**Kick-off: combat robot with a wedge, 100 kg class**

A robot-fighting club needs a radio-controlled, wheeled combat robot with a wedge. It has to get under an opponent, tip it and push it about the arena. The club wants one a year. Volunteers build and repair its robots in a workshop with plain machines, and can order single pieces from outside. This is a middle-priced product: cost matters, but less than finishing a bout.

**Targets**

- Mass: 100 kg at most, the class limit.
- Size at rest: within 1,200 long, 1,000 wide and 300 high, to fit the club's crate.
- Bout: three minutes, with pushing in bursts. The club's charger is for 24 V.
- Speed at least 2.5 m/s; push at least 700 N. It must turn on the spot.
- An opponent of 1,000 N may end up on the wedge or on top of the robot. At shows, a person of 80 kg stands on top.
- A wheel may be held fast while driven. Take 90 N m at that wheel, with no damage.
- The arena floor has dips of up to 10 mm, and the wedge's edge must follow them.
- Turned on its back, the robot must still drive.

**Arena rules**

- One master cut-off, worked from outside, stops every drive.
- A light shows that power is on.
- Loss of the radio signal stops the robot.

**Surroundings and service**

- Indoors and dry, with grit and metal chips on the floor, and blows from any side.
- Charging must not need the body opened.
- Between bouts the crew must reach everything inside with hand tools.

Layout, materials, processes and suppliers are open. Please report any target that you can't show to be met, and say what would settle it.

**Design reasoning**

### What a bout asks of the wheels

I budget 95 kg, or 932 N. With rubber gripping at 0.9, the robot can push 0.9 × 932 = 839 N. Over four wheels of 127 mm radius that is 27 N m each. With a 1,000 N opponent aboard, the tyres slip only at 55 N m.

Tipping an opponent means lifting about half its weight up a 33° edge. At a friction of 0.35 (19.3°) this takes 500 × tan 52.3° = 647 N. At the edge, 130 below the hinge pin and 253 ahead of it, load and push together press the wedge on the floor with (500 × 253 + 647 × 130) / (253 − 0.35 × 130) = 1,015 N, which at the same friction drags with 355 N. That makes 1,002 N, beyond the grip, and the wedge also takes weight off the wheels. A steady push therefore falls short: tipping needs a run-up, which has to be tested, or else a lower pin and a shallower wedge.

Turning on the spot scrubs the tyres sideways. With a 510 wheelbase the moment is about 0.9 × 932 × 0.255 = 214 N m. The 798 track gives it a lever of 0.399 m, so each wheel needs 17 N m. A short, wide stance keeps this low.

### Four choices that set the layout

| Question | Chosen | Alternative | Why it loses |
|---|---|---|---|
| Drive | a gearmotor at each wheel | one motor a side, with chains | each motor would need 53 N m in a push, and a thrown chain disables a wheel |
| Wheel support | own axle and bearings | wheel on the gearbox shaft | every blow on a wheel would go through the gearcase |
| Wedge | hinged, resting on the floor | fixed to the body | it can't follow a dip, and on its back its edge is 254 up |
| Side, rear and top armour | aluminium, polycarbonate, aluminium | solid aluminium, equally thick | about 8 kg more, which breaks the class limit |

The tyres are 254 in diameter and the body stands from 27 to 227 above the floor. It therefore has 27 of clearance either way up, within the 300 height.

### A drive that stands a held wheel

The 24 V gearmotor gives 30 N m at 40 A and 90 N m stalled at 110 A. The 27 N m push is within its rating, and it can give the 55 N m for seconds.

Each axle runs in two sealed 6205 bearings, 41 apart, with the wheel's middle 39 outside the outer one. With an opponent aboard and the load shared evenly, a wheel carries 483 N and scrubs sideways with 435 N. The moment is 483 × 39 + 435 × 127 = 74 N m, or about 50 MPa at the 24.5 mm relief groove beside the shoulder.

At 90 N m the key sees 90,000 / 9.5 = 9.5 kN. On its 33 × 2.05 flank that is 140 MPa, acceptable for C45, which yields at about 340. The hub's four M8 screws on a 44 circle share 1.0 kN each.

A 12.7 motor plate carries the bearing housing outside and the gearmotor inside. Four M8 bolts clamp it through two frame posts, with sleeves inside the posts so that the tubes don't crush. Only the housing is piloted. The gearmotor centres itself on the axle before its screws are tightened, so the two don't fight. Sponge-lined saddles steady the motor's can.

### A wedge that stays down and stops safely

The wedge is 12.7 polycarbonate, 600 wide. Its underside is cut to lie flat on the floor, leaving a leading edge 0.8 thick. With 1,000 N at mid-length, between hinge and floor, it sees 1,000 × 284 / 4 = 71 N m, or about 5 MPa. At the raised tip the same load gives 208 N m, or about 14 MPa, at the last row of bolts; polycarbonate yields at about 60.

Two steel T-hinges carry it. Under each, a curved arm reaches through the front wall and stops the swing both ways:

- **Down:** a heel meets the wall 5° below the rest position. With the edge 253 ahead of the pin, this lets it drop 253 × sin 5° = 22 mm; 3° would give only 13.
- **Up:** rubber buffers land inside the wall at 75°. With 1,000 N at the tip, each arm's pair takes 1,000 × 284 / (2 × 44) = 3.2 kN. The arm also cradles a hinge knuckle, so this force bypasses the hinge strap.

On its back, the robot needs the wedge to swing about 53°, within the 75°.

### A deck to stand on, with no bolts in it

The frame is 25.4 square tube with 3.2 walls. Two bars carry the deck over the batteries. With 1,000 N in the middle of one, the stress is 1,000 × 254.6 / 4 / 1,876 = 34 MPa. The cross beams that hold them govern: with the load in the middle of one, it sees 500 × 240 / 1,251 = 96 MPa at its driver holes, where 6061-T6 yields at 240. With the load over the hole beside a bar's weld, it sees 1,000 × 142 × 394 / 536 / 1,251 = 83 MPa there, where it yields at about 110.

The deck lies on the frame, and eight bent lugs under it are bolted through the four walls. Its top stays bare for feet and gives a weapon no heads to catch. It has 8 mm of room above the battery straps; I estimate a sag of 3 under 1,000 N.

### Power, heat and wiring

Two 12 V 17 Ah sealed batteries stand between the axles. I estimate 90 A on average, so a bout takes 90 × 0.05 = 4.5 Ah. Each motor has its own controller, limited to 110 A for 2 s, 70 A for 10 s more, and then 40 A.

The armour has no vents, to keep chips out. A motor at 40 A takes 960 W and gives 500 W, so it loses about 460 W. Over three minutes that warms its 5.9 kg by some 30 K on average; the windings run hotter, and a full bout has to show by how much.

The main leads are 35 mm². Plus runs through a 300 A fuse and the master switch to one bus bar, and minus straight to another. Leads of 10 mm² go on to the controllers and motors. Clamps hold the supply leads off the frame, and combs guide the signal leads, which run over the motors. The switch, lamp and charging socket sit in the rear wall. The socket is fed from the battery side of the switch, so the robot charges while off and shut. Overcharged, even sealed lead-acid batteries give off hydrogen, which the upper beams would trap over them, so baffled vents must run through all four upper cross beams and both end walls. Their area has to be worked out from the charging current, and some grit may enter.

### How the pieces are made

At one robot a year nothing repays a mould or die.

| Pieces | Material | Process and what it asks |
|---|---|---|
| Frame tubes | 6061-T6 | sawn, drilled, welded, but for the upper cage bars, which are screwed; square ends |
| Brackets, deck lugs | 5052-H32 | laser-cut, bent; this alloy takes the bends |
| Floor, inner walls, front plate, skins, deck, panels | 6061-T6 | laser-cut; flat, every opening straight through |
| Middle armour, deck liner | polycarbonate | routed; round inside corners, room to expand |
| Wedge | polycarbonate | routed from both faces |
| Motor plates | 6061-T6 | laser blank, milled bore |
| Bosses, sleeves, housings, hubs | 6061-T6 | turned; housings drilled, hubs milled |
| Axles | 42CrMo4 | turned, milled; journal and drive end ground together |
| Saddles | PVC | milled |
| Backing plates, stop arms | S235 | laser-cut, welded together |
| Buffers | rubber | laser-cut |

Gearmotors, foam-filled wheels, hinges, bearings, batteries, controllers and radio receiver are bought.

### Building it, and opening it in the pit

1. Rivet the frame rings square with brackets, then weld in posts, bosses, floor and inner walls.
2. Fit motor plates, terminals and rear-wall fittings, then the outer armour.
3. Fit the hinges, swing the stop arms in through their slots, and bolt on the wedge.
4. Lower each gearmotor in and slide it outward, plug in its axle, and screw down the upper cage bar.
5. Fit batteries and controllers, then hubs and wheels, and last the deck.

In the pit, eight M6 bolts free the deck. A motor comes out upward once its wheel, hub, axle unit and upper cage bar are off, its plug is pulled and the leads in its way are moved aside. M5 screws in rivet nuts hold the saddles, combs and terminal board, since rivets would have to be drilled out.

### Check against the brief

| Target | Verdict |
|---|---|
| 100 kg | To be tested: the piece-by-piece estimate is 98.6 kg, above my budget, with 1.4 kg spare |
| Crate | Met: 1,057 × 882 × 254 |
| 2.5 m/s | Met: π × 0.254 × 240 / 60 = 3.2 m/s free; at 2.5 m/s (188 rpm) each wheel still has 90 × (1 − 188 / 240) = 19.5 N m against rolling drag |
| 700 N push | To be tested: 839 N if the floor grips at 0.9 |
| Tipping an opponent | Missed in a steady push; with a run-up, to be tested |
| Three minutes at 24 V | To be tested: constant full pushing takes well over the 90 A average and may flatten the pack early |
| 1,000 N on wedge or top; 80 kg rider | To be tested: frame and wedge stay below yield, but deck sag is an estimate |
| 90 N m at a held wheel | To be tested: the key stands it at 140 MPa, but the tyre's hold on its rim is unproven |
| 10 mm dips | Met: with the rear wheels in one dip, the edge, 388 ahead of the front axle, rises by 10 × 388 / 510 = 8 mm. Over another dip it then needs 18 mm, and has 22 |
| Turning on the spot | Met: 17 N m of 30 |
| Driving on its back | Met: 27 clearance; forward and reverse change places |
| Cut-off, light | Met: the switch, turned from outside, breaks the only plus lead to the bar that feeds all four controllers and the lamp |
| Charging with the body shut | Missed until the body is vented |
| Stop on lost signal | To be tested with wheels raised |
| Grit and blows | To be tested |
| Hand-tool access | Met: the deck opens with a hex key, and nothing that the crew must take out is riveted |
| Cost | Not costed: a priced parts list would settle it |

Weak spots that stay open:

- The wheels stand outside the armour, and a landing on one wheel is unproven: axle and rim must be worked out for a drop.
- The stop arms' slots let some grit in, and need brush seals.
- At 1,000 N on the raised tip, the buffers give about 3°, and the wedge's upper edge comes within 1 mm of the middle hinge screws. It needs a wider bevel.
- There is no mechanical brake, so the robot could roll from under a rider. Four bought rubber chocks go with it: the master switch must be off and one wheel a side chocked, front and back, before anyone steps up.

The vents and chocks aren't in the model below yet, and hold up its release for safety.

design.py (build123d, millimetres) builds the pieces and their assembly, and ends with product, the parts list, where each made piece names the folder of its shop programs. Its other words: bodies: what moves as one, the first standing still; joins: how the copies of a body hold; joints: a tree, each at 0 in the pose drawn; holds_by: the pair that keeps a setting, or hand, or load; stops: copies that meet at the end of a range; rolls: how it runs on the floor; cables: drawn only; order: each copy with the way it comes from, and how far; show: about six seconds of the product at work; along: threaded on before the wire is fixed; carries: the load of its use; yearly: how many are made in a year; spec: the ratings, loads, sizes and flows of such a product; drives: what moves each axis; tools: tool points with their payload. Part 1 of 3:

FILE: design.py
"""Four-wheel combat robot with a hinged wedge. The wedge points to -y; +x is the robot's left."""

import math

from build123d import *


SIDES, FRONT, REAR = (1, -1), -1, 1

# Standard parts: across the head or flats, height, and socket or nylon collar
BUTTON = {3: (5.7, 1.65, 2), 4: (7.6, 2.2, 2.5), 5: (9.5, 2.75, 3), 6: (10.5, 3.3, 4)}  # ISO 7380
CAP = {6: (10, 6, 5), 8: (13, 8, 6)}  # ISO 4762
HEX_HEAD = {6: (10, 4), 8: (13, 5.3)}  # ISO 4017
NUT = {4: (7, 3.2, 1.8), 6: (10, 5.2, 1.8), 8: (13, 6.8, 2.4)}  # ISO 4032, ISO 10511
WASHER, WASHER_T = {6: (12, 6.4), 8: (16, 8.4)}, 1.6  # ISO 7089: outside and bore
LOCK_WASHER = 16.6, 8.7, 2.5  # wedge-locking pair M8, wide

# Wheels
TYRE_D, TYRE_W = 254, 84
KNOB_H, KNOB_W, KNOB_SWEEP, KNOBS, KNOB_ROWS, KNOB_ROW_PITCH = 4, 10, 6, 40, 7, 13.5
BEAD_D, BEAD_W = 101.6, 68  # 4 inch split rim
RIM_D, RIM_T, RIM_LIP, RIM_BORE = 126, 2, 3, 25.4
RIM_PCD = 71.4  # four-bolt pattern of 4 inch split rims
VALVE_D, VALVE_Z, WHEEL_TURN = 10, 12, -72  # the filling hole
AXLE_Y, AXLE_Z = 255, TYRE_D / 2
FRAME_Y = 12  # the body's middle lies so far behind the middle of the wheelbase

# Frame of 1 inch square tube
TUBE, TUBE_WALL = 25.4, 3.2
FRAME_W, FRAME_L, FRAME_H = 587, 767, 179
BAY_Y, CAGE_X, POST_PITCH = 140, 120, 100
DECK_BAR_X, DECK_BAR_L = 100, 2 * BAY_Y - TUBE  # two bars carry the deck over the batteries
FLOOR_Z, FRAME_TOP = AXLE_Z - FRAME_H / 2, AXLE_Z + FRAME_H / 2
RAIL_X, RAIL_RISE, LOWER_TOP = (FRAME_W - TUBE) / 2, (FRAME_H - TUBE) / 2, FLOOR_Z + TUBE
BEAM_L, POST_L = FRAME_W - 2 * TUBE, FRAME_H - 2 * TUBE
END_Y = {end: (FRAME_L - TUBE) / 2 + end * FRAME_Y for end in (FRONT, REAR)}
CAGE_L = {end: y - BAY_Y - TUBE for end, y in END_Y.items()}
CAGE_Y = {end: (y + BAY_Y) / 2 for end, y in END_Y.items()}
BRACKET_LEG, BRACKET_W, BRACKET_T, BRACKET_R, BRACKET_RIVETS = 45, 20, 3, 3, (18, 35)
CAGE_LEG, CAGE_SCREWS, CAGE_SCREW_HOLE = 50, (24, 40), 6  # the upper cage bars unscrew, and are set in these wide holes
RIVET_D, RIVET_HOLE, VENT_D, DRIVER_HOLE = 4.8, 4.9, 3, 10
RIVET_NUT_HOLE, RIVET_NUT_HEAD, RIVET_NUT_L, RIVET_NUT_THREAD = 7, 1, 11.5, 5.5  # M5, as set
CLEAR = {3: 3.4, 4: 4.5, 5: 5.5, 6: 6.6, 8: 9}  # clearance holes, ISO 273

# Armour: a welded inner layer, a middle layer and an outer skin
INNER, MIDDLE, SKIN = 3, 6.35, 2
WALL = INNER + MIDDLE + SKIN
BODY_W, BODY_L, BODY_H = FRAME_W + 2 * WALL, FRAME_L + 2 * WALL, 200
DECK_Z = FRAME_TOP + SKIN + MIDDLE
WALL_FOOT, WALL_TOP = -BODY_H / 2, DECK_Z - AXLE_Z  # from the axles' height
WELD_LAND, SEAM, CORNER_R = 3, 0.5, 2
LUG_BOLT_Y, SIDE_BOLT_Y, END_BOLT_X = 96, 288, 180
POST_BOLT_RISE = 41
BOSS_D, BOSS_HOLE, BOSS_THREAD, BOSS_DRILL = 11.9, 12, 14, 5  # the skins are screwed to bosses that are welded into the tubes
BOSS_L = TUBE + INNER + MIDDLE
SKIN_HOLE = 7  # M6 coarse, for the scatter of the welded frame
BOSS_CLEAR, BOSS_ROOM = 13, 14  # in aluminium, and in polycarbonate, which moves with heat
LUG_L, LUG_STUD_PITCH, LUG_STUD_IN, STUD_L, CLINCH_HOLE = 50, 34, 16, 25, 8.75
LUG_T, LUG_R, LUG_TOP, LUG_DROP = 3, 3, 26, 20
LUG_PLAY = 0.2  # at each wall: the deck goes in tilted, and a bolt springs its lug on to the tube without bending it for good
LUG_KICK, LUG_TIP = 25, 12  # the tip is bent inward, and leads the deck in from 5 aside
STUD_CLEAR, STUD_ROOM = 8, 9.5  # the lugs are set on the bench to the frame as it came out
DECK_BOLT_HOLE = 8  # in sleeves and skins: a bolt finds its nut from 1 aside
SIDE_L = FRAME_L + 2 * (INNER - SEAM)
LINER_PLAY, DECK_GAP = 1.5, 1
LINER_W, LINER_L = FRAME_W + 2 * (INNER - LINER_PLAY), FRAME_L + 2 * (INNER - LINER_PLAY)
DECK_FRONT, DECK_BACK = FRAME_Y - FRAME_L / 2 - INNER + DECK_GAP, FRAME_Y + BODY_L / 2  # it lies behind the front plate's upper edge
GRIP_X, GRIP_W, GRIP_H, GRIP_R = 95, 60, 15, 6  # finger notches under the deck's rear edge

# Wheel drive; heights run outward from the motor plate's inner face
PLATE, PLATE_T, PLATE_R, PLATE_GAP = 128, 12.7, 16, 1
PILOT_D, PILOT_L, PILOT_PLAY, MOTOR_PCD = 60, 5, 0.04, 80
PILOT_ROOM_D, PILOT_ROOM_L = 60.6, 6  # only the housing is piloted: the gearmotor centres itself on the axle before it is screwed tight
SLEEVE_D, SLEEVE_BORE, SLEEVE_HOLE = 12, 8.5, 12.1
BEARING_BORE, BEARING_D, BEARING_W, BEARING_R = 25, 52, 15, 1  # 6205
HOUSING_D, HOUSING_L, HOUSING_FLANGE_D, HOUSING_FLANGE_T, LIP_D, LIP_T = 64, 61, 96, 10, 46, 3
SPACER_L, SPACER_PLAY, OUTER_SPACER_BORE, INNER_SPACER_D = 26, 0.2, 46, 31
BORE_GROOVE_D, BORE_GROOVE_W, BORE_CLIP_T = 55, 2.15, 2  # DIN 472 52 x 2
SHAFT_GROOVE_D, SHAFT_GROOVE_W, SHAFT_CLIP_T = 23.9, 1.3, 1.2  # DIN 471 25 x 1.2
JOURNAL_D, JOURNAL_END, SHOULDER_D, SHOULDER_L = BEARING_BORE + 0.012, 5, 32, 7  # ground to m5
RELIEF_D, RELIEF_W = 24.5, 2  # for the grinding wheel
AXLE_FLANGE_D, AXLE_FLANGE_T, SPIGOT_D, SPIGOT_L, HUB_PCD = 62, 10, 24.95, 18, 44
DRIVE_BORE, DRIVE_D, DRIVE_L = 19.05, 19.02, 52  # 3/4 inch hollow output
KEY, KEY_L, KEYWAY_DEPTH, KEY_FROM_END = 4.76, 38, 2.7, 5  # 3/16 inch square key
HUB_D, HUB_T, HUB_BORE, HUB_SINK_D, HUB_SINK = 90, 12.7, 25, 14, 8.2
EDGE = 0.5  # lead-in chamfers
OUTER_BEARING_Z = PLATE_T + HOUSING_L - LIP_T - BEARING_W
INNER_BEARING_Z = OUTER_BEARING_Z - SPACER_L - BEARING_W
SHOULDER_Z = OUTER_BEARING_Z + BEARING_W
HUB_Z = SHOULDER_Z + SHOULDER_L + AXLE_FLANGE_T
WHEEL_Z = HUB_Z + HUB_T + RIM_T
DRIVE_Z = INNER_BEARING_Z - JOURNAL_END - DRIVE_L
KEY_Z = DRIVE_Z + KEY_FROM_END + KEY_L / 2

# Gearmotor and its saddles
NOSE, NOSE_L, NOSE_R, CASE_R, CASE_L = 72, 45, 8, 55, 55
MOTOR_OFFSET, CAN_D, CAN_L, BELL_L, OUTPUT_D, OUTPUT_L, TAP_DEPTH = 45, 96, 135, 27, 30, 82, 16
MOTOR_SOCKET_Z, MOTOR_SOCKET_OUT, MOTOR_PLUG, MOTOR_PLUG_IN, MOTOR_POLES = -248, 54, (22, 14, 32), 10, 10
MOTOR_Y = AXLE_Y - MOTOR_OFFSET
PLASTIC_T = 10  # saddle ears, combs and terminal board take one length of screw
SADDLE_L, SADDLE_W, SADDLE_HUMP, SADDLE_H, SADDLE_SCREWS, SADDLE_R = 104, 20, 68, 22, 86, 3.5
SADDLE_GAP, SADDLE_PAD_T, SADDLE_PAD_SWEEP = 4, 6, 64  # sponge takes up the frame's scatter, and steadies the can without placing it
SADDLE_RISE = POST_L / 2 - RIVET_NUT_HEAD  # to the motor's axis from the rivet nuts' heads, on which a saddle stands

# Wedge and hinges; lengths run down the slope from the pin
WEDGE_W, WEDGE_T, WEDGE_TOP, WEDGE_TIP, WEDGE_SLOPE = 600, 12.7, 12, 284, 30
BEVEL_W, BEVEL_ANGLE, NOSE_BEVEL_ANGLE = 20, 15, 3  # a band runs round sides and nose; at the nose it is shallow, to slide under an opponent
BACK_BEVEL_W, BACK_BEVEL_ANGLE = 4, 30  # keeps the upper edge off the fixed leaves while the buffers give
NOTCH_W, NOTCH_L = 35, 75
NOTCH_R = 5  # the router leaves round corners
HINGE_X, HINGE_Z, HINGE_L, LEAF_T, KNUCKLE_D, PIN_D = 189, 130, 115, 4, 14, 6
LEAF_H, MID_KNUCKLE = 42, 58
KNUCKLE_SLOT = 62, 8, 3  # in the front skin, so that the knuckle that turns doesn't rub on it
STRAP_ROOT, STRAP_END, STRAP_L = 78, 62, 88
LEAF_HOLES = [(-47, 33), (0, 27), (47, 33)]
STRAP_HOLES = [(-27, 26), (27, 26), (0, 51), (-22, 76), (22, 76)]
BACKING_W, BACKING_L, BACKING_T, BACKING_R = 126, 94, 6, 5
BACKING_TOP = KNUCKLE_D / 2 + SEAM  # in a ram its edge lands on all three knuckles, in line with the pin, and spares the strap
HINGE_Y = FRAME_Y - BODY_L / 2 - KNUCKLE_D / 2
LEAF_FACE = LEAF_T - KNUCKLE_D / 2
WEDGE_UNDER = LEAF_FACE + BACKING_T
# From here to the tip the underside is cut to a sole, which lies flat on the floor
SOLE_Y = (HINGE_Z + WEDGE_UNDER * math.cos(math.radians(WEDGE_SLOPE))) / math.sin(math.radians(WEDGE_SLOPE))

# Wedge stops: under each hinge a curved arm reaches through the front wall. Its heel lands outside, over the lower beam, when the
# nose is dragged under; its buffers land inside when the wedge is thrown up. Lengths run from the pin
WEDGE_DROOP, WEDGE_LIFT = 5, 75  # at a droop of 3 the edge couldn't follow a dip while the rear wheels stand in another
ARM_X, ARM_T, ARM_INSIDE, ARM_OUTSIDE, ARM_ROOT = 139, 12, 40, 60, 90
HEEL_TOP, HEEL_FOOT, HEEL_L = 70, 90, 12
CRADLE_R = BACKING_TOP  # the arm's web cradles a fixed knuckle: the buffers' force lands there, and spares the strap
WEB_GAP, WEB_R = 3, 6  # the web's room to the wall when the heel lands, and the radius at its root
TAB_Y, TAB_L, TAB_PLAY = 65, 25, 0.3  # the arm's tab stands in a slot of the backing plate
ARM_SLOT, ARM_SLOT_DROP = (14, 28, 2), 47.5
BUFFER_W, BUFFER_H, BUFFER_T, BUFFER_PITCH, BUFFER_DROP = 18, 36, 10, 32, 44
ARM_THREAD, ARM_DRILL, ARM_DRILL_L = 12, 5, 15
ARM_END = KNUCKLE_D / 2 + WALL + BUFFER_T

# Batteries
BATTERY_L, BATTERY_W, BATTERY_H, BATTERY_Y = 181, 77, 167, -10  # 12 V 17 Ah block
BATTERY_PLAY = 1.5  # kerb and straps take the largest blocks sold in this size, 183 x 78
POLE_X, POLE_IN, POLE_DROP, POLE_RECESS = 78, 13.5, 14, 27
TRAY_W, TRAY_L, TRAY_T, TRAY_R, PAD_T = 173, 224, 15, 4.5, 2
HOLD_W, HOLD_T, HOLD_R, HOLD_PITCH, HOLD_BOLT_Y, HOLD_SPAN = 40, 2, 3, 104, 104, BATTERY_L + 2 * BATTERY_PLAY
HOLD_DRAW = 4  # room under a strap's feet: its lock nuts, at 1 N m, draw it down on a block of any height from 165 to 169
HOLD_FOOT = TRAY_T + WASHER_T + NUT[6][1] + HOLD_DRAW
HOLD_H = PAD_T + BATTERY_H + HOLD_T - HOLD_FOOT
LINK_W, LINK_T, LINK_R, LINK_REACH, LINK_DROP = 18, 2, 3, 18, 70  # a hairpin, which gives when one block moves against the other
POLE_BOOT, BOOT_BACK, BOOT_SKIRT, BOOT_WALL = (42, 25), 12, 3.5, 2
BENT_LUG_OUT, BENT_LUG_DROP = 20, 25
HOLDER_W, HOLDER_OUT, HOLDER_DROP, HOLDER_STUD, FUSE_SIZE, FUSE_T = 20, 21, 27, 26, 22, 11  # terminal fuse on an insulated M8 stud
BATTERY_Z = FLOOR_Z + PAD_T

# Speed controllers on rubber-mounted panels
PANEL_X, PANEL_W, PANEL_L, PANEL_R, MOUNT_PITCH, MOUNT_D, MOUNT_H = 188, 148, 200, 8, (118, 170), 20, 20
CONTROLLER_W, CONTROLLER_L, CONTROLLER_BASE, CONTROLLER_H, CONTROLLER_PITCH, CONTROLLER_Y = 56, 82, 10, 36, 76, -10
TERMINAL_PITCH, TERMINAL_H, CONTROLLER_SCREWS, FAN, FAN_H, SIGNAL_Y = (30, 66), 12, 68, 40, 10, 21
SIGNAL_PLUG, SIGNAL_PLUG_IN, PLUG_GRIP = (8, 3, 14), 6, 0.04
PANEL_Z = FLOOR_Z + MOUNT_H

# Power distribution
BOARD_W, BOARD_L, BOARD_Y, BOARD_R, BOARD_SCREW_PITCH = 264, 82, 307, 6, 56
BUS_W, BUS_T, BUS_GAP, STUD_PITCH = 20, 3, 38, 50
CAP_D, CAP_H = 21, 17  # the rubber cap of an M8 terminal
LANE_X, LANE_PITCH, LANES = 163, 12, 4
BAR_W, BAR_END = 20, 7  # combs and clamps
COMB_FIXINGS, COMB_SLOT, COMB_DEPTH, COMB_PITCH = 48, 10, 6.5, 13  # a signal plug passes through
CLAMP_FIXINGS, LEAD_FIXINGS, CLAMP_PLAY, CLAMP_SQUEEZE = 74, 56, 0.4, 0.6  # a clamp's two halves hold its cables off the beam
MAIN_D, POWER_D, SIGNAL_D, CHARGE_D, COAX_D, WIRE_D = 11, 6, 3, 3, 2.8, 2  # 35 mm2, 10 mm2, three-core, 1.5 mm2, RG-174, 0.5 mm2
MAIN_LUG, POWER_LUG, WIRE_LUG, TAP_LUG = (32, 11.5, 2.5), (26, 7, 2), (20, 4, 0.8), (36, 10, 1)  # reach, barrel, palm

# Fittings of the end walls, as seen from outside, from a wall's middle
SWITCH_AT, SWITCH_SIZE, SWITCH_SCREWS, SWITCH_POLES, SWITCH_COLLAR, KEY_HOLE = (-96, 33), (56, 40, 35), 42, 32, 4, 12
PANEL_THREAD, PANEL_HOLE, PANEL_ROOM, HEAD_ROOM = 16, 16.3, 22, 12
LAMP_AT, LAMP_DEPTH, LAMP_POLES = (20, 43), 36, 9
CHARGE_AT, CHARGE_DEPTH, CHARGE_POLES = (-40, -12), 18, 7
FRONT_AERIAL_AT, REAR_AERIAL_AT, AERIAL_D, AERIAL_H, AERIAL_STUD = (0, -39), (190, 13), 46, 15, 20

# The radio, on a rubber-mounted panel between the front motors and the front wall
RADIO_PANEL_Y, RADIO_PANEL_W, RADIO_PANEL_L, RADIO_MOUNT_PITCH = -304, 200, 74, (176, 50)
RADIO_AT, RADIO_W, RADIO_L, RADIO_T, RADIO_R, RADIO_HOLES, RADIO_HOLE, STANDOFF_H = (28, 0), 84, 56, 1.6, 3, (74, 46), 3.2, 15
RADIO_OUTPUTS = [(x, 21) for x in (-24, -8, 8, 24)]
RADIO_INPUTS = [(-35, 7), (-35, -7)]
RADIO_SUPPLY = (24, -21)
HEADER_PITCH, HEADER_WALL, HEADER_H, WIRE_PLUG, AERIAL_PLUG = 2.54, 1, 9, (5.5, 3, 14), (5, 5, 12)
RECEIVER_AT, RECEIVER_SIZE, RECEIVER_SOCKETS, TAPE_T = (-48, 0), (44, 30, 14), [(14, 7), (14, -7)], 2
TIE_W, TIE_T, TIE_HEAD, TIE_SLOT = 4.8, 1.3, (8, 7.9, 5.6), (8, 6, 1)

UP, DOWN = (Align.CENTER, Align.CENTER, Align.MIN), (Align.CENTER, Align.CENTER, Align.MAX)


def grid(wide, high, about=(0, 0)):
    return [(about[0] + i * wide / 2, about[1] + j * high / 2) for i in SIDES for j in SIDES]


def pair(wide, about=(0, 0)):
    return [(about[0] + i * wide / 2, about[1]) for i in SIDES]


def ring(pcd, start, count=4):
    turns = [math.radians(start + k * 360 / count) for k in range(count)]
    return [(pcd / 2 * math.cos(a), pcd / 2 * math.sin(a)) for a in turns]


def holes(d, points):
    return [(x, y, d) for x, y in points]


# ---------------------------------------------------------------- frame

# A tube lies along x. Its holes: (x, the face that the drill enters, diameter, through both walls)
IN, OUT, TOP, UNDER = (0, 1, 0), (0, -1, 0), (0, 0, 1), (0, 0, -1)


def rivet_holes(corner, way, middle=0):
    """A bracket's holes on both halves of a tube."""
    return [(middle + s * (corner + way * r), IN, RIVET_HOLE, False) for s in SIDES for r in BRACKET_RIVETS]


def cage_holes(corner):
    """The rivet nuts for a cage bracket, on both halves of a tube."""
    return [(s * (corner - r), IN, RIVET_NUT_HOLE, False) for s in SIDES for r in CAGE_SCREWS]


def boss_holes(*distances, middle=0):
    return [(middle + s * x, OUT, BOSS_HOLE, True) for s in SIDES for x in distances]


def saddle_holes(end, through=False):
    return [(x, TOP, RIVET_NUT_HOLE, through) for x, _ in pair(SADDLE_SCREWS, (MOTOR_Y - CAGE_Y[end], 0))]


def lane_fixings(pitch):
    return [x for s in SIDES for x, _ in pair(pitch, (s * LANE_X, 0))]


def upper_bar(end):
    """Its saddle's holes go right through, so that it serves the other side when turned over."""
    length = CAGE_L[end] - 2 * RIVET_NUT_HEAD
    return length, saddle_holes(end, True) + cage_holes(length / 2)


CAGE_CORNER_X = CAGE_X - TUBE / 2 - RIVET_NUT_HEAD
CLAMP_SCREWS = lane_fixings(CLAMP_FIXINGS) + [x for x, _ in pair(LEAD_FIXINGS)]
BEAM_HOLES, CAGE_HOLES = rivet_holes(BEAM_L / 2, -1), cage_holes(CAGE_CORNER_X)
BOARD_HOLES = [(x, TOP, RIVET_NUT_HOLE, False) for x, _ in pair(BOARD_SCREW_PITCH, (BOARD_Y - CAGE_Y[REAR], 0))]

MAIN_RAIL = FRAME_L, [
    *rivet_holes(FRAME_L / 2 - TUBE, -1), *rivet_holes(BAY_Y + TUBE / 2, 1, -FRAME_Y), *boss_holes(LUG_BOLT_Y, SIDE_BOLT_Y, middle=-FRAME_Y),
]
LOWER_END_BEAM = BEAM_L, BEAM_HOLES + boss_holes(END_BOLT_X)
UPPER_BEAM = BEAM_L, BEAM_HOLES + CAGE_HOLES + boss_holes(END_BOLT_X)
FRONT_BAY_BEAM = BEAM_L, BEAM_HOLES
REAR_BAY_BEAM = BEAM_L, BEAM_HOLES + [(x, TOP, RIVET_NUT_HOLE, False) for x in CLAMP_SCREWS]
UPPER_BAY_BEAM = BEAM_L, [  # one beam serves both ends of the bay; the clamps' screws are driven through it
    *BEAM_HOLES, *CAGE_HOLES, *[(x, UNDER, RIVET_NUT_HOLE, False) for x in lane_fixings(COMB_FIXINGS)], *[(x, TOP, DRIVER_HOLE, True) for x in CLAMP_SCREWS],
]
VENT = (0, OUT, VENT_D, True)  # it lets the air out while a tube is welded shut
DECK_BAR = DECK_BAR_L, [VENT]
CORNER_POST = POST_L, [(POST_BOLT_RISE, OUT, BOSS_HOLE, True), VENT]
MOTOR_POST = POST_L, [VENT]
MOTOR_POST_BOLTS = [(s * POST_PITCH / 2, face, d, False) for face, d in ((OUT, CLEAR[8]), (IN, SLEEVE_HOLE)) for s in SIDES]  # drilled in the welded frame
FRONT_CAGE_BAR = CAGE_L[FRONT], saddle_holes(FRONT)
REAR_CAGE_BAR = CAGE_L[REAR], saddle_holes(REAR) + BOARD_HOLES
UPPER_FRONT_BAR, UPPER_REAR_BAR = upper_bar(FRONT), upper_bar(REAR)


def drilled_tube(length, drillings):
    with BuildPart() as tube:
        with BuildSketch(Plane.YZ):
            Rectangle(TUBE, TUBE)
            Rectangle(TUBE - 2 * TUBE_WALL, TUBE - 2 * TUBE_WALL, mode=Mode.SUBTRACT)
        extrude(amount=length / 2, both=True)
        for x, face, d, through in drillings:
            with Locations(Plane(Vector(x, 0, 0) + Vector(face) * TUBE / 2, z_dir=face)):
                Hole(d / 2, TUBE if through else TUBE / 2)
    return tube.part


def make_main_rail():
    return drilled_tube(*MAIN_RAIL)


def make_lower_end_beam():
    return drilled_tube(*LOWER_END_BEAM)


def make_upper_beam():
    return drilled_tube(*UPPER_BEAM)


def make_upper_bay_beam():
    return drilled_tube(*UPPER_BAY_BEAM)


def make_deck_bar():
    return drilled_tube(*DECK_BAR)


def make_front_bay_beam():
    return drilled_tube(*FRONT_BAY_BEAM)


def make_rear_bay_beam():
    return drilled_tube(*REAR_BAY_BEAM)


def make_corner_post():
    return drilled_tube(*CORNER_POST)


def make_motor_post():
    return drilled_tube(POST_L, [VENT, *MOTOR_POST_BOLTS])


def make_front_cage_bar():
    return drilled_tube(*FRONT_CAGE_BAR)


def make_rear_cage_bar():
    return drilled_tube(*REAR_CAGE_BAR)


def make_upper_front_bar():
    return drilled_tube(*UPPER_FRONT_BAR)


def make_upper_rear_bar():
    return drilled_tube(*UPPER_REAR_BAR)


def bent_angle(leg, fixings, hole):
    with BuildPart() as bracket:
        with BuildSketch() as section:
            Rectangle(leg, BRACKET_T, align=Align.MIN)
            Rectangle(BRACKET_T, leg, align=Align.MIN)
            fillet(section.vertices().sort_by_distance((BRACKET_T, BRACKET_T, 0))[0], BRACKET_R)
            fillet(section.vertices().sort_by_distance((0, 0, 0))[0], BRACKET_R + BRACKET_T)
        extrude(amount=BRACKET_W / 2, both=True)
        with Locations(*[Plane((r, BRACKET_T, 0), z_dir=(0, 1, 0)) for r in fixings]):
            Hole(hole / 2, BRACKET_T)
        with Locations(*[Plane((BRACKET_T, r, 0), z_dir=(1, 0, 0)) for r in fixings]):
            Hole(hole / 2, BRACKET_T)
    return bracket.part


def make_bracket():
    return bent_angle(BRACKET_LEG, BRACKET_RIVETS, RIVET_HOLE)


def make_cage_bracket():
    return bent_angle(CAGE_LEG, CAGE_SCREWS, CAGE_SCREW_HOLE)


def make_armour_boss():
    with BuildPart() as boss:
        add(bush(BOSS_D, BOSS_DRILL, BOSS_L, EDGE / 2))
        with Locations((0, 0, BOSS_L)):
            Hole(6 / 2, BOSS_THREAD)  # M6, tapped after welding
    return boss.part


def make_deck_sleeve():
    return bush(BOSS_D, DECK_BOLT_HOLE, BOSS_L, EDGE / 2)


# ---------------------------------------------------------------- armour

# A wall lies in the xy plane as seen from outside, with y = 0 at the axles' height.
SIDE_BOLTS, SIDE_LUG_BOLTS = grid(2 * SIDE_BOLT_Y, 2 * RAIL_RISE) + pair(2 * LUG_BOLT_Y, (0, -RAIL_RISE)), pair(2 * LUG_BOLT_Y, (0, RAIL_RISE))
END_BOLTS, END_LUG_BOLTS = pair(2 * END_BOLT_X, (0, -RAIL_RISE)), pair(2 * END_BOLT_X, (0, RAIL_RISE))
POST_BOLTS = pair(2 * RAIL_X, (0, POST_BOLT_RISE))
HINGE_SCREWS = [(s * HINGE_X + x, HINGE_Z - AXLE_Z + y) for s in SIDES for x, y in LEAF_HOLES]
PLATE_BOLTS, MOTOR_SCREWS = grid(POST_PITCH, POST_PITCH), ring(MOTOR_PCD, 45)
SWITCH_FIXINGS = pair(SWITCH_SCREWS, SWITCH_AT)
HOLD_BOLTS = grid(HOLD_PITCH, 2 * HOLD_BOLT_Y)
MOUNTS = [spot for s in SIDES for spot in grid(*MOUNT_PITCH, (s * PANEL_X, 0))] + grid(*RADIO_MOUNT_PITCH, (0, RADIO_PANEL_Y))
LUG_X, LUG_Y = BEAM_L / 2 - LUG_PLAY, {end: y - TUBE / 2 - LUG_PLAY for end, y in END_Y.items()}
DECK_STUDS = [
    *[spot for x, y in grid(2 * (LUG_X - LUG_STUD_IN), 2 * LUG_BOLT_Y) for spot in ((x, y + LUG_STUD_PITCH / 2), (x, y - LUG_STUD_PITCH / 2))],
    *[spot for end, y in LUG_Y.items() for s in SIDES for spot in pair(LUG_STUD_PITCH, (s * END_BOLT_X, end * (y - LUG_STUD_IN)))],
]

SIDE_BOSSES, END_BOSSES = SIDE_BOLTS + SIDE_LUG_BOLTS, END_BOLTS + POST_BOLTS + END_LUG_BOLTS
END_SKIN_HOLES = holes(SKIN_HOLE, END_BOLTS + POST_BOLTS) + holes(DECK_BOLT_HOLE, END_LUG_BOLTS)
HINGE_HOLES = holes(CLEAR[6], HINGE_SCREWS)
FRONT_HOLES = HINGE_HOLES + [(*FRONT_AERIAL_AT, PANEL_ROOM)]
REAR_ROOMS = [(*SWITCH_AT, KEY_HOLE), (*REAR_AERIAL_AT, AERIAL_D + 2), *holes(PANEL_ROOM, [LAMP_AT, CHARGE_AT])]
PLATE_WINDOWS = [(s * AXLE_Y, 0, PLATE + 2 * PLATE_GAP, PLATE + 2 * PLATE_GAP, PLATE_R + PLATE_GAP) for s in SIDES]
ARM_WINDOWS = [(s * ARM_X, HINGE_Z - AXLE_Z - ARM_SLOT_DROP, *ARM_SLOT) for s in SIDES]
GRIP_NOTCHES = [(s * GRIP_X, WALL_TOP, GRIP_W, 2 * GRIP_H, GRIP_R) for s in SIDES]
LOW_H, LOW_RISE = WALL_TOP - WALL_FOOT, (WALL_TOP + WALL_FOOT) / 2  # the walls that end under the deck
INNER_W, INNER_L, INNER_H = (size - 2 * WELD_LAND for size in (FRAME_W, FRAME_L, FRAME_H))


def flat(wide, high, thick, drillings=(), windows=(), middle=(0, 0), corner=CORNER_R):
    """A plate on z = 0, with round holes (x, y, d) and windows (x, y, wide, high, radius)."""
    with BuildPart() as plate:
        with BuildSketch():
            with Locations(middle):
                RectangleRounded(wide, high, corner) if corner else Rectangle(wide, high)
            for x, y, *size in windows:
                with Locations((x, y)):
                    RectangleRounded(*size, mode=Mode.SUBTRACT)
        extrude(amount=thick)
        for x, y, d in drillings:
            with Locations((x, y, thick)):
                Hole(d / 2, thick)
    return plate.part


def make_floor():
    return flat(INNER_W, INNER_L, INNER, holes(CLEAR[6], MOUNTS + [(x, y + BATTERY_Y) for x, y in HOLD_BOLTS]), middle=(0, FRAME_Y))


def make_inner_side():
    bolts = [(s * AXLE_Y + x, y) for s in SIDES for x, y in PLATE_BOLTS]
    noses = [(s * AXLE_Y, 0, NOSE + 2 * PLATE_GAP, NOSE + 2 * PLATE_GAP, NOSE_R) for s in SIDES]
    return flat(INNER_L, INNER_H, INNER, holes(BOSS_CLEAR, SIDE_BOSSES) + holes(CLEAR[8], bolts), noses, (FRAME_Y, 0))


def make_inner_front():
    return flat(INNER_W, INNER_H, INNER, holes(BOSS_CLEAR, END_BOSSES) + HINGE_HOLES + [(*FRONT_AERIAL_AT, PANEL_HOLE)], ARM_WINDOWS)


def make_inner_rear():
    fittings = holes(CLEAR[5], SWITCH_FIXINGS) + [(*SWITCH_AT, KEY_HOLE)] + holes(PANEL_HOLE, [LAMP_AT, CHARGE_AT, REAR_AERIAL_AT])
    return flat(INNER_W, INNER_H, INNER, holes(BOSS_CLEAR, END_BOSSES) + fittings)


def make_middle_side():
    return flat(SIDE_L, LOW_H, MIDDLE, holes(BOSS_ROOM, SIDE_BOSSES), PLATE_WINDOWS, (FRAME_Y, LOW_RISE))


def make_middle_rear():
    return flat(BODY_W, LOW_H, MIDDLE, holes(BOSS_ROOM, END_BOSSES) + holes(HEAD_ROOM, SWITCH_FIXINGS) + REAR_ROOMS, GRIP_NOTCHES, (0, LOW_RISE))


def make_front_plate():
    return flat(BODY_W, BODY_H, MIDDLE, holes(BOSS_CLEAR, END_BOSSES) + FRONT_HOLES, ARM_WINDOWS)


def make_side_skin():
    return flat(SIDE_L, LOW_H, SKIN, holes(SKIN_HOLE, SIDE_BOLTS) + holes(DECK_BOLT_HOLE, SIDE_LUG_BOLTS), PLATE_WINDOWS, (FRAME_Y, LOW_RISE))


def make_front_skin():
    slots = [(s * HINGE_X, HINGE_Z - AXLE_Z, *KNUCKLE_SLOT) for s in SIDES]
    return flat(BODY_W, BODY_H, SKIN, END_SKIN_HOLES + FRONT_HOLES, slots + ARM_WINDOWS)


def make_rear_skin():
    return flat(BODY_W, LOW_H, SKIN, END_SKIN_HOLES + REAR_ROOMS, GRIP_NOTCHES, (0, LOW_RISE))


def make_deck():
    return flat(BODY_W, DECK_BACK - DECK_FRONT, SKIN, middle=(0, (DECK_BACK + DECK_FRONT) / 2))


def make_deck_liner():
    return flat(LINER_W, LINER_L, MIDDLE, holes(STUD_ROOM, DECK_STUDS), middle=(0, FRAME_Y))


def make_deck_backing():
    return flat(LINER_W, LINER_L, SKIN, holes(STUD_CLEAR, DECK_STUDS), middle=(0, FRAME_Y))


def make_deck_lug():
    """Bent along x: one leg lies under the deck, toward +y, and one hangs beside a rail."""
    with BuildPart() as lug:
        with BuildSketch(Plane.YZ):
            with BuildLine():  # the outside of both bends
                top = Line((LUG_TOP, 0), (LUG_R + LUG_T, 0))
                corner = JernArc(top @ 1, top % 1, LUG_R + LUG_T, -90)
                leg = Line(corner @ 1, (0, LUG_DROP))
                kick = JernArc(leg @ 1, leg % 1, LUG_R + LUG_T, -LUG_KICK)
                Line(kick @ 1, kick @ 1 + (kick % 1) * LUG_TIP)
                offset(amount=LUG_T, side=Side.RIGHT, kind=Kind.INTERSECTION)
            make_face()
        extrude(amount=LUG_L / 2, both=True)
        with Locations(*[(x, LUG_STUD_IN, LUG_T) for x, _ in pair(LUG_STUD_PITCH)]):
            Hole(STUD_CLEAR / 2, LUG_T)
        with Locations(Plane((0, 0, TUBE / 2), z_dir=OUT)):
            Hole(CLINCH_HOLE / 2, LUG_T)
    return lug.part


# ---------------------------------------------------------------- wheel drive

HUB_SCREWS, RIM_BOLTS = ring(HUB_PCD, 0), ring(RIM_PCD, 45)


def bush(outside, bore, length, edge=EDGE):
    with BuildPart() as part:
        with BuildSketch():
            Circle(outside / 2)
            Circle(bore / 2, mode=Mode.SUBTRACT)
        extrude(amount=length)
        if edge:
            chamfer(part.edges().filter_by(GeomType.CIRCLE), edge)
    return part.part


def circles(part, d, z):
    """The round edges of that diameter at that height."""
    return [e for e in part.edges().filter_by(GeomType.CIRCLE) if abs(2 * e.radius - d) < 1e-3 and abs(e.arc_center.Z - z) < 1e-3]


def make_motor_plate():
    with BuildPart() as plate:
        with BuildSketch():
            RectangleRounded(PLATE, PLATE, PLATE_R)
        extrude(amount=PLATE_T)
        Hole(PILOT_D / 2)
        Cylinder(PILOT_ROOM_D / 2, PILOT_ROOM_L, align=UP, mode=Mode.SUBTRACT)
        chamfer(circles(plate, PILOT_ROOM_D, 0) + circles(plate, PILOT_D, PLATE_T), EDGE)
        with Locations(*PLATE_BOLTS, *MOTOR_SCREWS):
            Hole(CLEAR[8] / 2)
    return plate.part


def make_crush_sleeve():
    return bush(SLEEVE_D, SLEEVE_BORE, TUBE - TUBE_WALL, EDGE / 2)


HOUSING_GROOVE_Z = INNER_BEARING_Z - PLATE_T


def make_bearing_housing():
    """Its flange lies on the motor plate, at z = 0."""
    with BuildPart() as housing:
        Cylinder(HOUSING_D / 2, HOUSING_L, align=UP)
        Cylinder(HOUSING_FLANGE_D / 2, HOUSING_FLANGE_T, align=UP)
        Cylinder((PILOT_D - PILOT_PLAY) / 2, PILOT_L, align=DOWN)
        Hole(LIP_D / 2)
        with Locations((0, 0, HOUSING_L - LIP_T)):
            Cylinder(BEARING_D / 2, HOUSING_L + PILOT_L, align=DOWN, mode=Mode.SUBTRACT)
        with Locations((0, 0, HOUSING_GROOVE_Z)):
            Cylinder(BORE_GROOVE_D / 2, BORE_GROOVE_W, align=DOWN, mode=Mode.SUBTRACT)
        rims = [(PILOT_D - PILOT_PLAY, -PILOT_L), (BEARING_D, -PILOT_L), (HOUSING_FLANGE_D, 0), (HOUSING_FLANGE_D, HOUSING_FLANGE_T), (HOUSING_D, HOUSING_L)]
        chamfer([e for d, z in rims for e in circles(housing, d, z)], EDGE)
        with Locations(*MOTOR_SCREWS):
            Hole(CLEAR[8] / 2)
    return housing.part


def make_outer_spacer():
    return bush(BEARING_D - SPACER_PLAY, OUTER_SPACER_BORE, SPACER_L)


def make_inner_spacer():
    return bush(INNER_SPACER_D, BEARING_BORE + SPACER_PLAY, SPACER_L)


AXLE_STEPS = [  # diameter, from, to
    (DRIVE_D, DRIVE_Z, DRIVE_Z + DRIVE_L),
    (JOURNAL_D, DRIVE_Z + DRIVE_L, SHOULDER_Z),
    (SHOULDER_D, SHOULDER_Z, SHOULDER_Z + SHOULDER_L),
    (AXLE_FLANGE_D, SHOULDER_Z + SHOULDER_L, HUB_Z),
    (SPIGOT_D, HUB_Z, HUB_Z + SPIGOT_L),
]
KEYWAY_FLOOR = DRIVE_D / 2 - KEYWAY_DEPTH


def make_axle():
    with BuildPart() as axle:
        for d, start, end in AXLE_STEPS:
            with Locations((0, 0, start)):
                Cylinder(d / 2, end - start, align=UP)
        rims = [(d, start) for d, start, _ in AXLE_STEPS[:4]] + [(d, end) for d, _, end in AXLE_STEPS[3:]]
        chamfer([e for d, z in rims for e in circles(axle, d, z)], EDGE)
        with BuildSketch(Plane.XY.offset(INNER_BEARING_Z)):
            Circle(SHOULDER_D / 2)
            Circle(SHAFT_GROOVE_D / 2, mode=Mode.SUBTRACT)
        extrude(amount=-SHAFT_GROOVE_W, mode=Mode.SUBTRACT)
        with BuildSketch(Plane.XY.offset(SHOULDER_Z)):
            Circle(SHOULDER_D / 2)
            Circle(RELIEF_D / 2, mode=Mode.SUBTRACT)
        extrude(amount=-RELIEF_W, mode=Mode.SUBTRACT)
        with BuildSketch(Plane.YZ.offset(KEYWAY_FLOOR)):
            with Locations((0, KEY_Z)):
                SlotOverall(KEY_L, KEY, rotation=90)
        extrude(amount=KEY, mode=Mode.SUBTRACT)
        with Locations(*HUB_SCREWS):
            Hole(8 / 2)  # M8
    return axle.part


def make_hub():
    with BuildPart() as hub:
        add(bush(HUB_D, HUB_BORE, HUB_T))
        with Locations(*[(x, y, HUB_T) for x, y in HUB_SCREWS]):
            CounterBoreHole(CLEAR[8] / 2, HUB_SINK_D / 2, HUB_SINK)
        with Locations(*RIM_BOLTS):
            Hole(8 / 2)  # M8
    return hub.part


def make_saddle():
    """It stands on y = 0; the motor lies along z."""
    with BuildPart() as saddle:
        with BuildSketch() as outline:
            Rectangle(SADDLE_L, PLASTIC_T, align=(Align.CENTER, Align.MIN))
            Rectangle(SADDLE_HUMP, SADDLE_H, align=(Align.CENTER, Align.MIN))
            fillet([v for v in outline.vertices() if abs(v.Y - PLASTIC_T) < 1e-6 and abs(v.X) < SADDLE_SCREWS / 2], SADDLE_R)
            with Locations((0, SADDLE_RISE)):
                Circle(CAN_D / 2 + SADDLE_GAP, mode=Mode.SUBTRACT)
        extrude(amount=SADDLE_W)
        with Locations(*[Plane((x, PLASTIC_T, SADDLE_W / 2), z_dir=IN) for x, _ in pair(SADDLE_SCREWS)]):
            Hole(CLEAR[5] / 2, PLASTIC_T)
    return saddle.part


def make_saddle_pad():
    """At its free thickness, in the saddle's cradle; the motor's axis is z, and the pad lies toward +x."""
    with BuildPart() as pad:
        with BuildSketch(Plane.XZ):
            with Locations((CAN_D / 2 + SADDLE_GAP, 0)):
                Rectangle(SADDLE_PAD_T, SADDLE_W, align=(Align.MAX, Align.MIN))
        revolve(axis=Axis.Z, revolution_arc=SADDLE_PAD_SWEEP)
    return pad.part


def output_shaft(play):
    """The gearmotor's hollow shaft with its two bearings, or with play the room for them."""
    with BuildPart() as shaft:
        with Locations((0, 0, PILOT_L + play)):
            Cylinder(OUTPUT_D / 2 + play, OUTPUT_L + 2 * play, align=DOWN)
        with Locations((0, 0, -12), (0, 0, PILOT_L - OUTPUT_L + 12)):
            Cylinder(23.5 + play, 12 + 2 * play)
    return shaft.part


def make_gearmotor():
    """The nose's face is z = 0; the motor lies beside the output, toward +x."""
    case_end = -NOSE_L - CASE_L
    can_end = case_end - CAN_L
    with BuildPart() as motor:
        with BuildSketch(Plane.XY.offset(-NOSE_L)):
            with Locations((MOTOR_OFFSET / 2, 0)):
                SlotCenterToCenter(MOTOR_OFFSET, 2 * CASE_R - 8)
        extrude(amount=-CASE_L)
        fillet(motor.edges().filter_by(Plane.XY), 6)
        with BuildSketch(Plane.XY.offset(-NOSE_L - CASE_L / 2)):  # the flange where the gearcase parts
            with Locations((MOTOR_OFFSET / 2, 0)):
                SlotCenterToCenter(MOTOR_OFFSET, 2 * CASE_R)
        extrude(amount=6, both=True)
        with BuildSketch():
            RectangleRounded(NOSE, NOSE, NOSE_R)
        extrude(amount=-NOSE_L - 8)
        add(bush(PILOT_D - PILOT_PLAY, OUTPUT_D, 2 * PILOT_L).moved(Pos(0, 0, -PILOT_L)))
        with Locations((MOTOR_OFFSET, 0, case_end + 8)):
            Cylinder(CAN_D / 2, CAN_L + BELL_L + 8, align=DOWN)
        fillet(circles(motor, CAN_D, can_end - BELL_L), 4)
        with Locations((MOTOR_OFFSET, 0, can_end)):
            add(bush(CAN_D + 2, CAN_D - 2, 1, 0), mode=Mode.SUBTRACT)  # the end bell's seam
        with Locations((MOTOR_OFFSET, 0, can_end - BELL_L)):
            Cylinder(16, 4, align=DOWN)  # rear bearing
            with PolarLocations(36, 2, 45):
                Cylinder(5, 3, align=DOWN)  # tie bolts
        with Locations((MOTOR_OFFSET, 0, MOTOR_SOCKET_Z)):
            Cylinder(9, CAN_D + 10, rotation=(90, 0, 0))  # brush caps
        with BuildSketch(Plane.YZ.offset(MOTOR_OFFSET + MOTOR_SOCKET_OUT)):
            with Locations((0, MOTOR_SOCKET_Z)):
                RectangleRounded(MOTOR_PLUG[0] + 6, MOTOR_PLUG[1] + 6, 3)
        extrude(amount=-MOTOR_PLUG_IN - 4)
        with Locations(MOTOR_PLUG_SEAT):
            add(socket(*MOTOR_PLUG), mode=Mode.SUBTRACT)
        add(output_shaft(0.05), mode=Mode.SUBTRACT)
        with Locations(*MOTOR_SCREWS):
            Hole(8 / 2, TAP_DEPTH)  # M8
    return motor.part


MOTOR_PLUG_SEAT = Plane((MOTOR_OFFSET + MOTOR_SOCKET_OUT - MOTOR_PLUG_IN, 0, MOTOR_SOCKET_Z), (0, 1, 0), (1, 0, 0)).location


def make_gearmotor_output():
    with BuildPart() as shaft:
        add(output_shaft(0))
        with BuildSketch(Plane.XY.offset(PILOT_L)):
            Circle(DRIVE_BORE / 2)
            Rectangle(KEYWAY_FLOOR + KEY + 0.2, KEY + 0.04, align=(Align.MIN, Align.CENTER))
        extrude(amount=-DRIVE_L, mode=Mode.SUBTRACT)
    return shaft.part


def make_key():
    with BuildPart() as key:
        with BuildSketch():
            SlotOverall(KEY_L, KEY)
        extrude(amount=KEY)
    return key.part


def make_inner_ring():
    with BuildPart() as inner:
        add(bush(33.6, BEARING_BORE, BEARING_W, 0))
        fillet(circles(inner, BEARING_BORE, 0) + circles(inner, BEARING_BORE, BEARING_W), BEARING_R)
    return inner.part


def make_outer_ring():
    """With the balls and seals."""
    with BuildPart() as outer:
        add(bush(BEARING_D, 33.7, BEARING_W, 0))
        fillet(circles(outer, BEARING_D, 0) + circles(outer, BEARING_D, BEARING_W), BEARING_R)
        with Locations((0, 0, 0), (0, 0, BEARING_W)):
            Cylinder(22, 0.6, mode=Mode.SUBTRACT)
    return outer.part


def circlip(groove, width, thick, gap, lug):
    """A positive width stands out of a shaft's groove, a negative one out of a bore's."""
    with BuildPart() as clip:
        with BuildSketch():
            Circle(max(groove / 2, groove / 2 + width))
            Circle(min(groove / 2, groove / 2 + width), mode=Mode.SUBTRACT)
            Rectangle(gap, groove, align=(Align.CENTER, Align.MAX), mode=Mode.SUBTRACT)
            eyes = pair(gap + lug, (0, -math.sqrt((groove / 2 + 0.85 * width) ** 2 - (gap + lug) ** 2 / 4)))
            with Locations(*eyes):
                Circle(lug / 2 + 0.1)
                Circle(lug / 4, mode=Mode.SUBTRACT)
        extrude(amount=thick)
    return clip.part


def make_bore_circlip():
    return circlip(BORE_GROOVE_D, -4.7, BORE_CLIP_T, 7.6, 5)


def make_shaft_circlip():
    return circlip(SHAFT_GROOVE_D, 3, SHAFT_CLIP_T, 4.2, 4)


# The tyre's section, (radius, z) from one bead to the crown
CROWN = TYRE_D / 2 - KNOB_H
CARCASS = [(RIM_D / 2 - RIM_LIP, BEAD_W / 2), (71, 39), (88, TYRE_W / 2), (104, 39), (116, 28.5), (121.5, 15), (CROWN, 0)]
FILLING = [(BEAD_D / 2, 21), (70, 32), (88, 36), (102, 33), (111, 24), (115, 13), (116, 0)]


def both_halves(points):
    return points + [(r, -z) for r, z in points[-2::-1]]


def make_tyre_foam():
    with BuildPart() as foam:
        with BuildSketch(Plane.XZ):
            with BuildLine():
                wall = Spline(both_halves(FILLING))
                Line(wall @ 1, wall @ 0)
            make_face()
        revolve(axis=Axis.Z)
    return foam.part


def make_tyre():
    with BuildPart() as tyre:
        with BuildSketch(Plane.XZ):
            with BuildLine():
                outside, inside = Spline(both_halves(CARCASS)), Spline(both_halves(FILLING))
                for end, s in enumerate(SIDES):
                    FilletPolyline(outside @ end, (BEAD_D / 2, s * BEAD_W / 2), inside @ end, radius=RIM_LIP)
            make_face()
        revolve(axis=Axis.Z)
        knobs = []
        for row in range(KNOB_ROWS):
            along = 0.5 + (row - KNOB_ROWS // 2) * KNOB_ROW_PITCH / outside.length
            with BuildPart(mode=Mode.PRIVATE) as knob:
                with BuildSketch(Plane.XZ):
                    with Locations(Location(outside @ along, (outside % along).get_signed_angle(Vector(1, 0, 0)))):
                        Trapezoid(KNOB_W + 2, 2 * KNOB_H, 80)
                revolve(axis=Axis.Z, revolution_arc=KNOB_SWEEP)
            stagger = (row - KNOB_ROWS // 2) % 2 / 2
            knobs += [knob.part.rotate(Axis.Z, (k + stagger) * 360 / KNOBS - KNOB_SWEEP / 2) for k in range(KNOBS)]
        add(knobs)
    return tyre.part


def make_rim_half(valve=False):
    """Pressed steel; the two halves meet at z = 0."""
    seat, flange, lip = BEAD_D / 2, BEAD_W / 2, RIM_D / 2 - RIM_LIP
    with BuildPart() as rim:
        with BuildSketch(Plane.XZ) as section:
            with BuildLine():
                Polyline(
                    *[(RIM_BORE / 2, 0), (seat, 0), (seat, flange), (lip, flange), (RIM_D / 2, flange + RIM_LIP)],
                    *[(RIM_D / 2 - 1.4, flange + RIM_LIP + 1.4), (lip - 0.8, flange + RIM_T), (seat - RIM_T, flange + RIM_T), (seat - RIM_T, RIM_T), (RIM_BORE / 2, RIM_T)],
                    close=True,
                )
            make_face()
            for corners, radius in (([(seat, flange), (seat - RIM_T, RIM_T)], RIM_LIP), ([(seat, 0), (seat - RIM_T, flange + RIM_T)], RIM_LIP + RIM_T)):
                fillet([section.vertices().sort_by_distance(corner)[0] for corner in corners], radius)
        revolve(axis=Axis.Z)
        with Locations(*RIM_BOLTS):
            Hole(CLEAR[8] / 2, RIM_T)
        if valve:  # the foam goes in here
            with Locations((seat, 0, VALVE_Z)):
                Cylinder(VALVE_D / 2, 4 * RIM_T, rotation=(0, 90, 0), mode=Mode.SUBTRACT)
    return rim.part


# ---------------------------------------------------------------- wedge

WEDGE_BOLTS = [(s * HINGE_X + x, y) for s in SIDES for x, y in STRAP_HOLES]


def make_wedge():
    """It lies on z = 0; the hinge pin is at y = 0."""
    top, nose = (WEDGE_T - BEVEL_W * math.tan(math.radians(angle)) for angle in (BEVEL_ANGLE, NOSE_BEVEL_ANGLE))
    with BuildPart() as wedge:
        with BuildSketch(Plane.XZ.offset(-WEDGE_TOP)):  # both sides bevelled
            half = [(WEDGE_W / 2, 0), (WEDGE_W / 2, top), (WEDGE_W / 2 - BEVEL_W, WEDGE_T)]
            Polygon(*half, *[(-x, z) for x, z in half[::-1]], align=None)
        extrude(amount=WEDGE_TOP - WEDGE_TIP)
        with BuildSketch(Plane.YZ):  # the nose's band, its sole, and the upper edge
            sole, back = (WEDGE_TIP - SOLE_Y) * math.tan(math.radians(WEDGE_SLOPE)), BACK_BEVEL_W * math.tan(math.radians(BACK_BEVEL_ANGLE))
            Polygon((WEDGE_TIP, nose), (WEDGE_TIP, WEDGE_T), (WEDGE_TIP - BEVEL_W, WEDGE_T), align=None)
            Polygon((SOLE_Y, 0), (WEDGE_TIP, 0), (WEDGE_TIP, sole), align=None)
            Polygon((WEDGE_TOP, WEDGE_T - back), (WEDGE_TOP + BACK_BEVEL_W, WEDGE_T), (WEDGE_TOP, WEDGE_T), align=None)
        extrude(amount=WEDGE_W / 2, both=True, mode=Mode.SUBTRACT)
        with BuildSketch():
            with Locations((0, WEDGE_TOP)):
                RectangleRounded(NOTCH_W, 2 * NOTCH_L, NOTCH_R)
        extrude(amount=WEDGE_T, mode=Mode.SUBTRACT)
        with Locations(*WEDGE_BOLTS):
            Hole(CLEAR[6] / 2)
    return wedge.part


def make_backing_plate():
    slot = (HINGE_X - ARM_X, TAB_Y, ARM_T + TAB_PLAY, TAB_L + TAB_PLAY, TAB_PLAY)
    return flat(BACKING_W, BACKING_L, BACKING_T, holes(CLEAR[6], STRAP_HOLES), [slot], (0, BACKING_TOP + BACKING_L / 2), BACKING_R)


def wall_at(lift):
    """The front wall as the stop arm sees it with the wedge so far up: x runs into the wall from the pin, and y down it."""
    return Rot(0, 0, WEDGE_SLOPE - 180 - lift)


BUFFER_SEAT = wall_at(WEDGE_LIFT) * Plane((ARM_END, BUFFER_DROP, ARM_T / 2), (0, 0, 1), (1, 0, 0)).location

def make_stop_arm(tapped=True):
    """The pin is the z axis; x runs down the slope, and the backing plate lies toward +y."""
    skin = KNUCKLE_D / 2
    heel = [(0, ARM_OUTSIDE - skin), (skin, HEEL_TOP), (skin, HEEL_FOOT), (skin - HEEL_L, HEEL_FOOT)]
    web = [(skin - WEB_GAP, 0), (skin - WEB_GAP, ARM_INSIDE)]
    heel, web = ([tuple((wall_at(-WEDGE_DROOP) * Pos(*corner)).position)[:2] for corner in corners] for corners in (heel, web))
    with BuildPart() as arm:
        with BuildSketch() as outline:
            Circle(ARM_OUTSIDE)
            Circle(ARM_INSIDE, mode=Mode.SUBTRACT)
            with Locations((-ARM_INSIDE / 2, LEAF_FACE), wall_at(WEDGE_LIFT) * Pos(ARM_END, -ARM_OUTSIDE)):
                Rectangle(2 * ARM_OUTSIDE, 2 * ARM_OUTSIDE, align=Align.MIN, mode=Mode.SUBTRACT)
            Polygon(*web, *heel, (ARM_ROOT, LEAF_FACE), (0, LEAF_FACE), align=None)
            fillet(outline.vertices().sort_by_distance(web[-1])[0], WEB_R)
            Circle(CRADLE_R, mode=Mode.SUBTRACT)
            with Locations((TAB_Y, LEAF_FACE)):
                Rectangle(TAB_L, BACKING_T - EDGE, align=(Align.CENTER, Align.MIN))
        extrude(amount=ARM_T)
        if tapped:
            with Locations(BUFFER_SEAT):
                Hole(ARM_DRILL / 2, ARM_DRILL_L)
                Hole(6 / 2, ARM_THREAD)  # M6
    return arm.part


def hinge_leaf(outline, knuckles, drillings):
    """The pin is the x axis; the leaf runs toward +y from the underside of its knuckles (middle, length)."""
    with BuildPart() as leaf:
        with BuildSketch(Plane.XY.offset(LEAF_FACE)) as blank:
            Polygon(*outline, *[(-x, y) for x, y in outline[::-1]], align=None)
            fillet(blank.vertices().group_by(Axis.Y)[-1], LEAF_T)
            for x, length in knuckles:
                with Locations((x, 0)):
                    Rectangle(length, KNUCKLE_D, align=(Align.CENTER, Align.MIN))
        extrude(amount=-LEAF_T)
        for x, length in knuckles:
            with Locations((x, 0, 0)):
                Cylinder(KNUCKLE_D / 2, length, rotation=(0, 90, 0))
        with Locations(*drillings):
            Hole(CLEAR[6] / 2)
    return leaf.part


def make_fixed_leaf():
    end = (HINGE_L - MID_KNUCKLE) / 2
    with BuildPart() as leaf:
        add(hinge_leaf([(HINGE_L / 2, KNUCKLE_D / 2 + SEAM), (HINGE_L / 2, LEAF_H)], [(s * (HINGE_L - end) / 2, end) for s in SIDES], LEAF_HOLES))
        Cylinder(PIN_D / 2, HINGE_L + 2, rotation=(0, 90, 0))  # the pin, riveted in this leaf
    return leaf.part


def make_strap_leaf():
    with BuildPart() as leaf:
        add(hinge_leaf([(STRAP_ROOT / 2, KNUCKLE_D / 2 + SEAM), (STRAP_END / 2, STRAP_L)], [(0, MID_KNUCKLE - 0.4)], STRAP_HOLES))
        Cylinder(PIN_D / 2 + 0.05, HINGE_L, rotation=(0, 90, 0), mode=Mode.SUBTRACT)
    return leaf.part


def make_buffer_plate():
    return flat(BUFFER_PITCH + BUFFER_W, BUFFER_H, BACKING_T, [(0, 0, CLEAR[6])])


def make_buffer():
    return flat(BUFFER_W, BUFFER_H, BUFFER_T)


# ---------------------------------------------------------------- electrics

CONTROLLERS = pair(CONTROLLER_PITCH, (0, CONTROLLER_Y))
CONTROLLER_FIXINGS = [(0, s * CONTROLLER_SCREWS / 2) for s in SIDES]
TERMINALS = grid(*TERMINAL_PITCH)
BUS_STUDS = [(k * STUD_PITCH, 0) for k in (1, 0, -1)]
BUSES = [(0, s * BUS_GAP / 2) for s in SIDES]  # plus, minus
STUDS = [(x, y) for _, y in BUSES for x, _ in BUS_STUDS]
BOARD_SCREWS = grid(2 * CAGE_X, BOARD_SCREW_PITCH)
CLAMP_SLOTS = [(k - (LANES - 1) / 2) * LANE_PITCH for k in range(LANES)]
COMB_SLOTS = [k * COMB_PITCH for k in (-1, 0, 1)]
# A slotted bar: the pitch and size of its fixing holes, and its slots with their width and depth
CABLE_COMB = COMB_FIXINGS, CLEAR[5], COMB_SLOTS, COMB_SLOT, COMB_DEPTH
CABLE_CLAMP = CLAMP_FIXINGS, CLEAR[5], CLAMP_SLOTS, POWER_D + CLAMP_PLAY, (POWER_D - CLAMP_SQUEEZE) / 2
LEAD_CLAMP = LEAD_FIXINGS, CLEAR[5], [POLE_IN, -POLE_IN], MAIN_D + CLAMP_PLAY, (MAIN_D - CLAMP_SQUEEZE) / 2
POLES = pair(2 * POLE_X, (0, BATTERY_W / 2 - POLE_IN))  # plus, minus


def make_battery():
    with BuildPart() as battery:
        Box(BATTERY_L, BATTERY_W, BATTERY_H, align=UP)
        fillet(battery.edges().filter_by(Axis.Z) + battery.edges().group_by(Axis.Z)[-1], 3)
        with Locations(*[(x, y, BATTERY_H - POLE_DROP - 2) for x, y in POLES]):
            Box(POLE_RECESS, POLE_RECESS + 1, BATTERY_H, align=UP, mode=Mode.SUBTRACT)
            Cylinder(7, 2, align=UP)
        with Locations(*[(x, y, BATTERY_H - POLE_DROP) for x, y in POLES]):
            Hole(6 / 2, 12)  # M6
    return battery.part


def make_battery_tray():
    """A kerb round both blocks, which stand on the floor in its window."""
    return flat(TRAY_W, TRAY_L, TRAY_T, holes(CLEAR[6], HOLD_BOLTS), [(0, 0, 2 * (BATTERY_W + BATTERY_PLAY), HOLD_SPAN, TRAY_R)], corner=TRAY_R)


def make_battery_pad():
    return flat(2 * BATTERY_W - 2, BATTERY_L - 2, PAD_T, corner=TRAY_R)


def make_battery_strap():
    inside, outside = HOLD_SPAN / 2, HOLD_SPAN / 2 + HOLD_T
    with BuildPart() as strap:
        with BuildSketch(Plane.XZ) as section:
            Polygon(
                *[(0, HOLD_H), (0, HOLD_H - HOLD_T), (inside, HOLD_H - HOLD_T), (inside, 0)],
                *[(TRAY_L / 2, 0), (TRAY_L / 2, HOLD_T), (outside, HOLD_T), (outside, HOLD_H)],
                align=None,
            )
            for corners, radius in (([(inside, HOLD_H - HOLD_T), (outside, HOLD_T)], HOLD_R), ([(outside, HOLD_H), (inside, 0)], HOLD_R + HOLD_T)):
                fillet([section.vertices().sort_by_distance(corner)[0] for corner in corners], radius)
            mirror(about=Plane.YZ)
        extrude(amount=HOLD_W / 2, both=True)
        with Locations(*pair(2 * HOLD_BOLT_Y)):
            Hole(CLEAR[6] / 2)
    return strap.part


LINK_SPAN, LINK_SLOT, LINK_TAB = 2 * POLE_IN + LINK_W, 2 * POLE_IN - LINK_W, LINK_REACH + LINK_W / 2
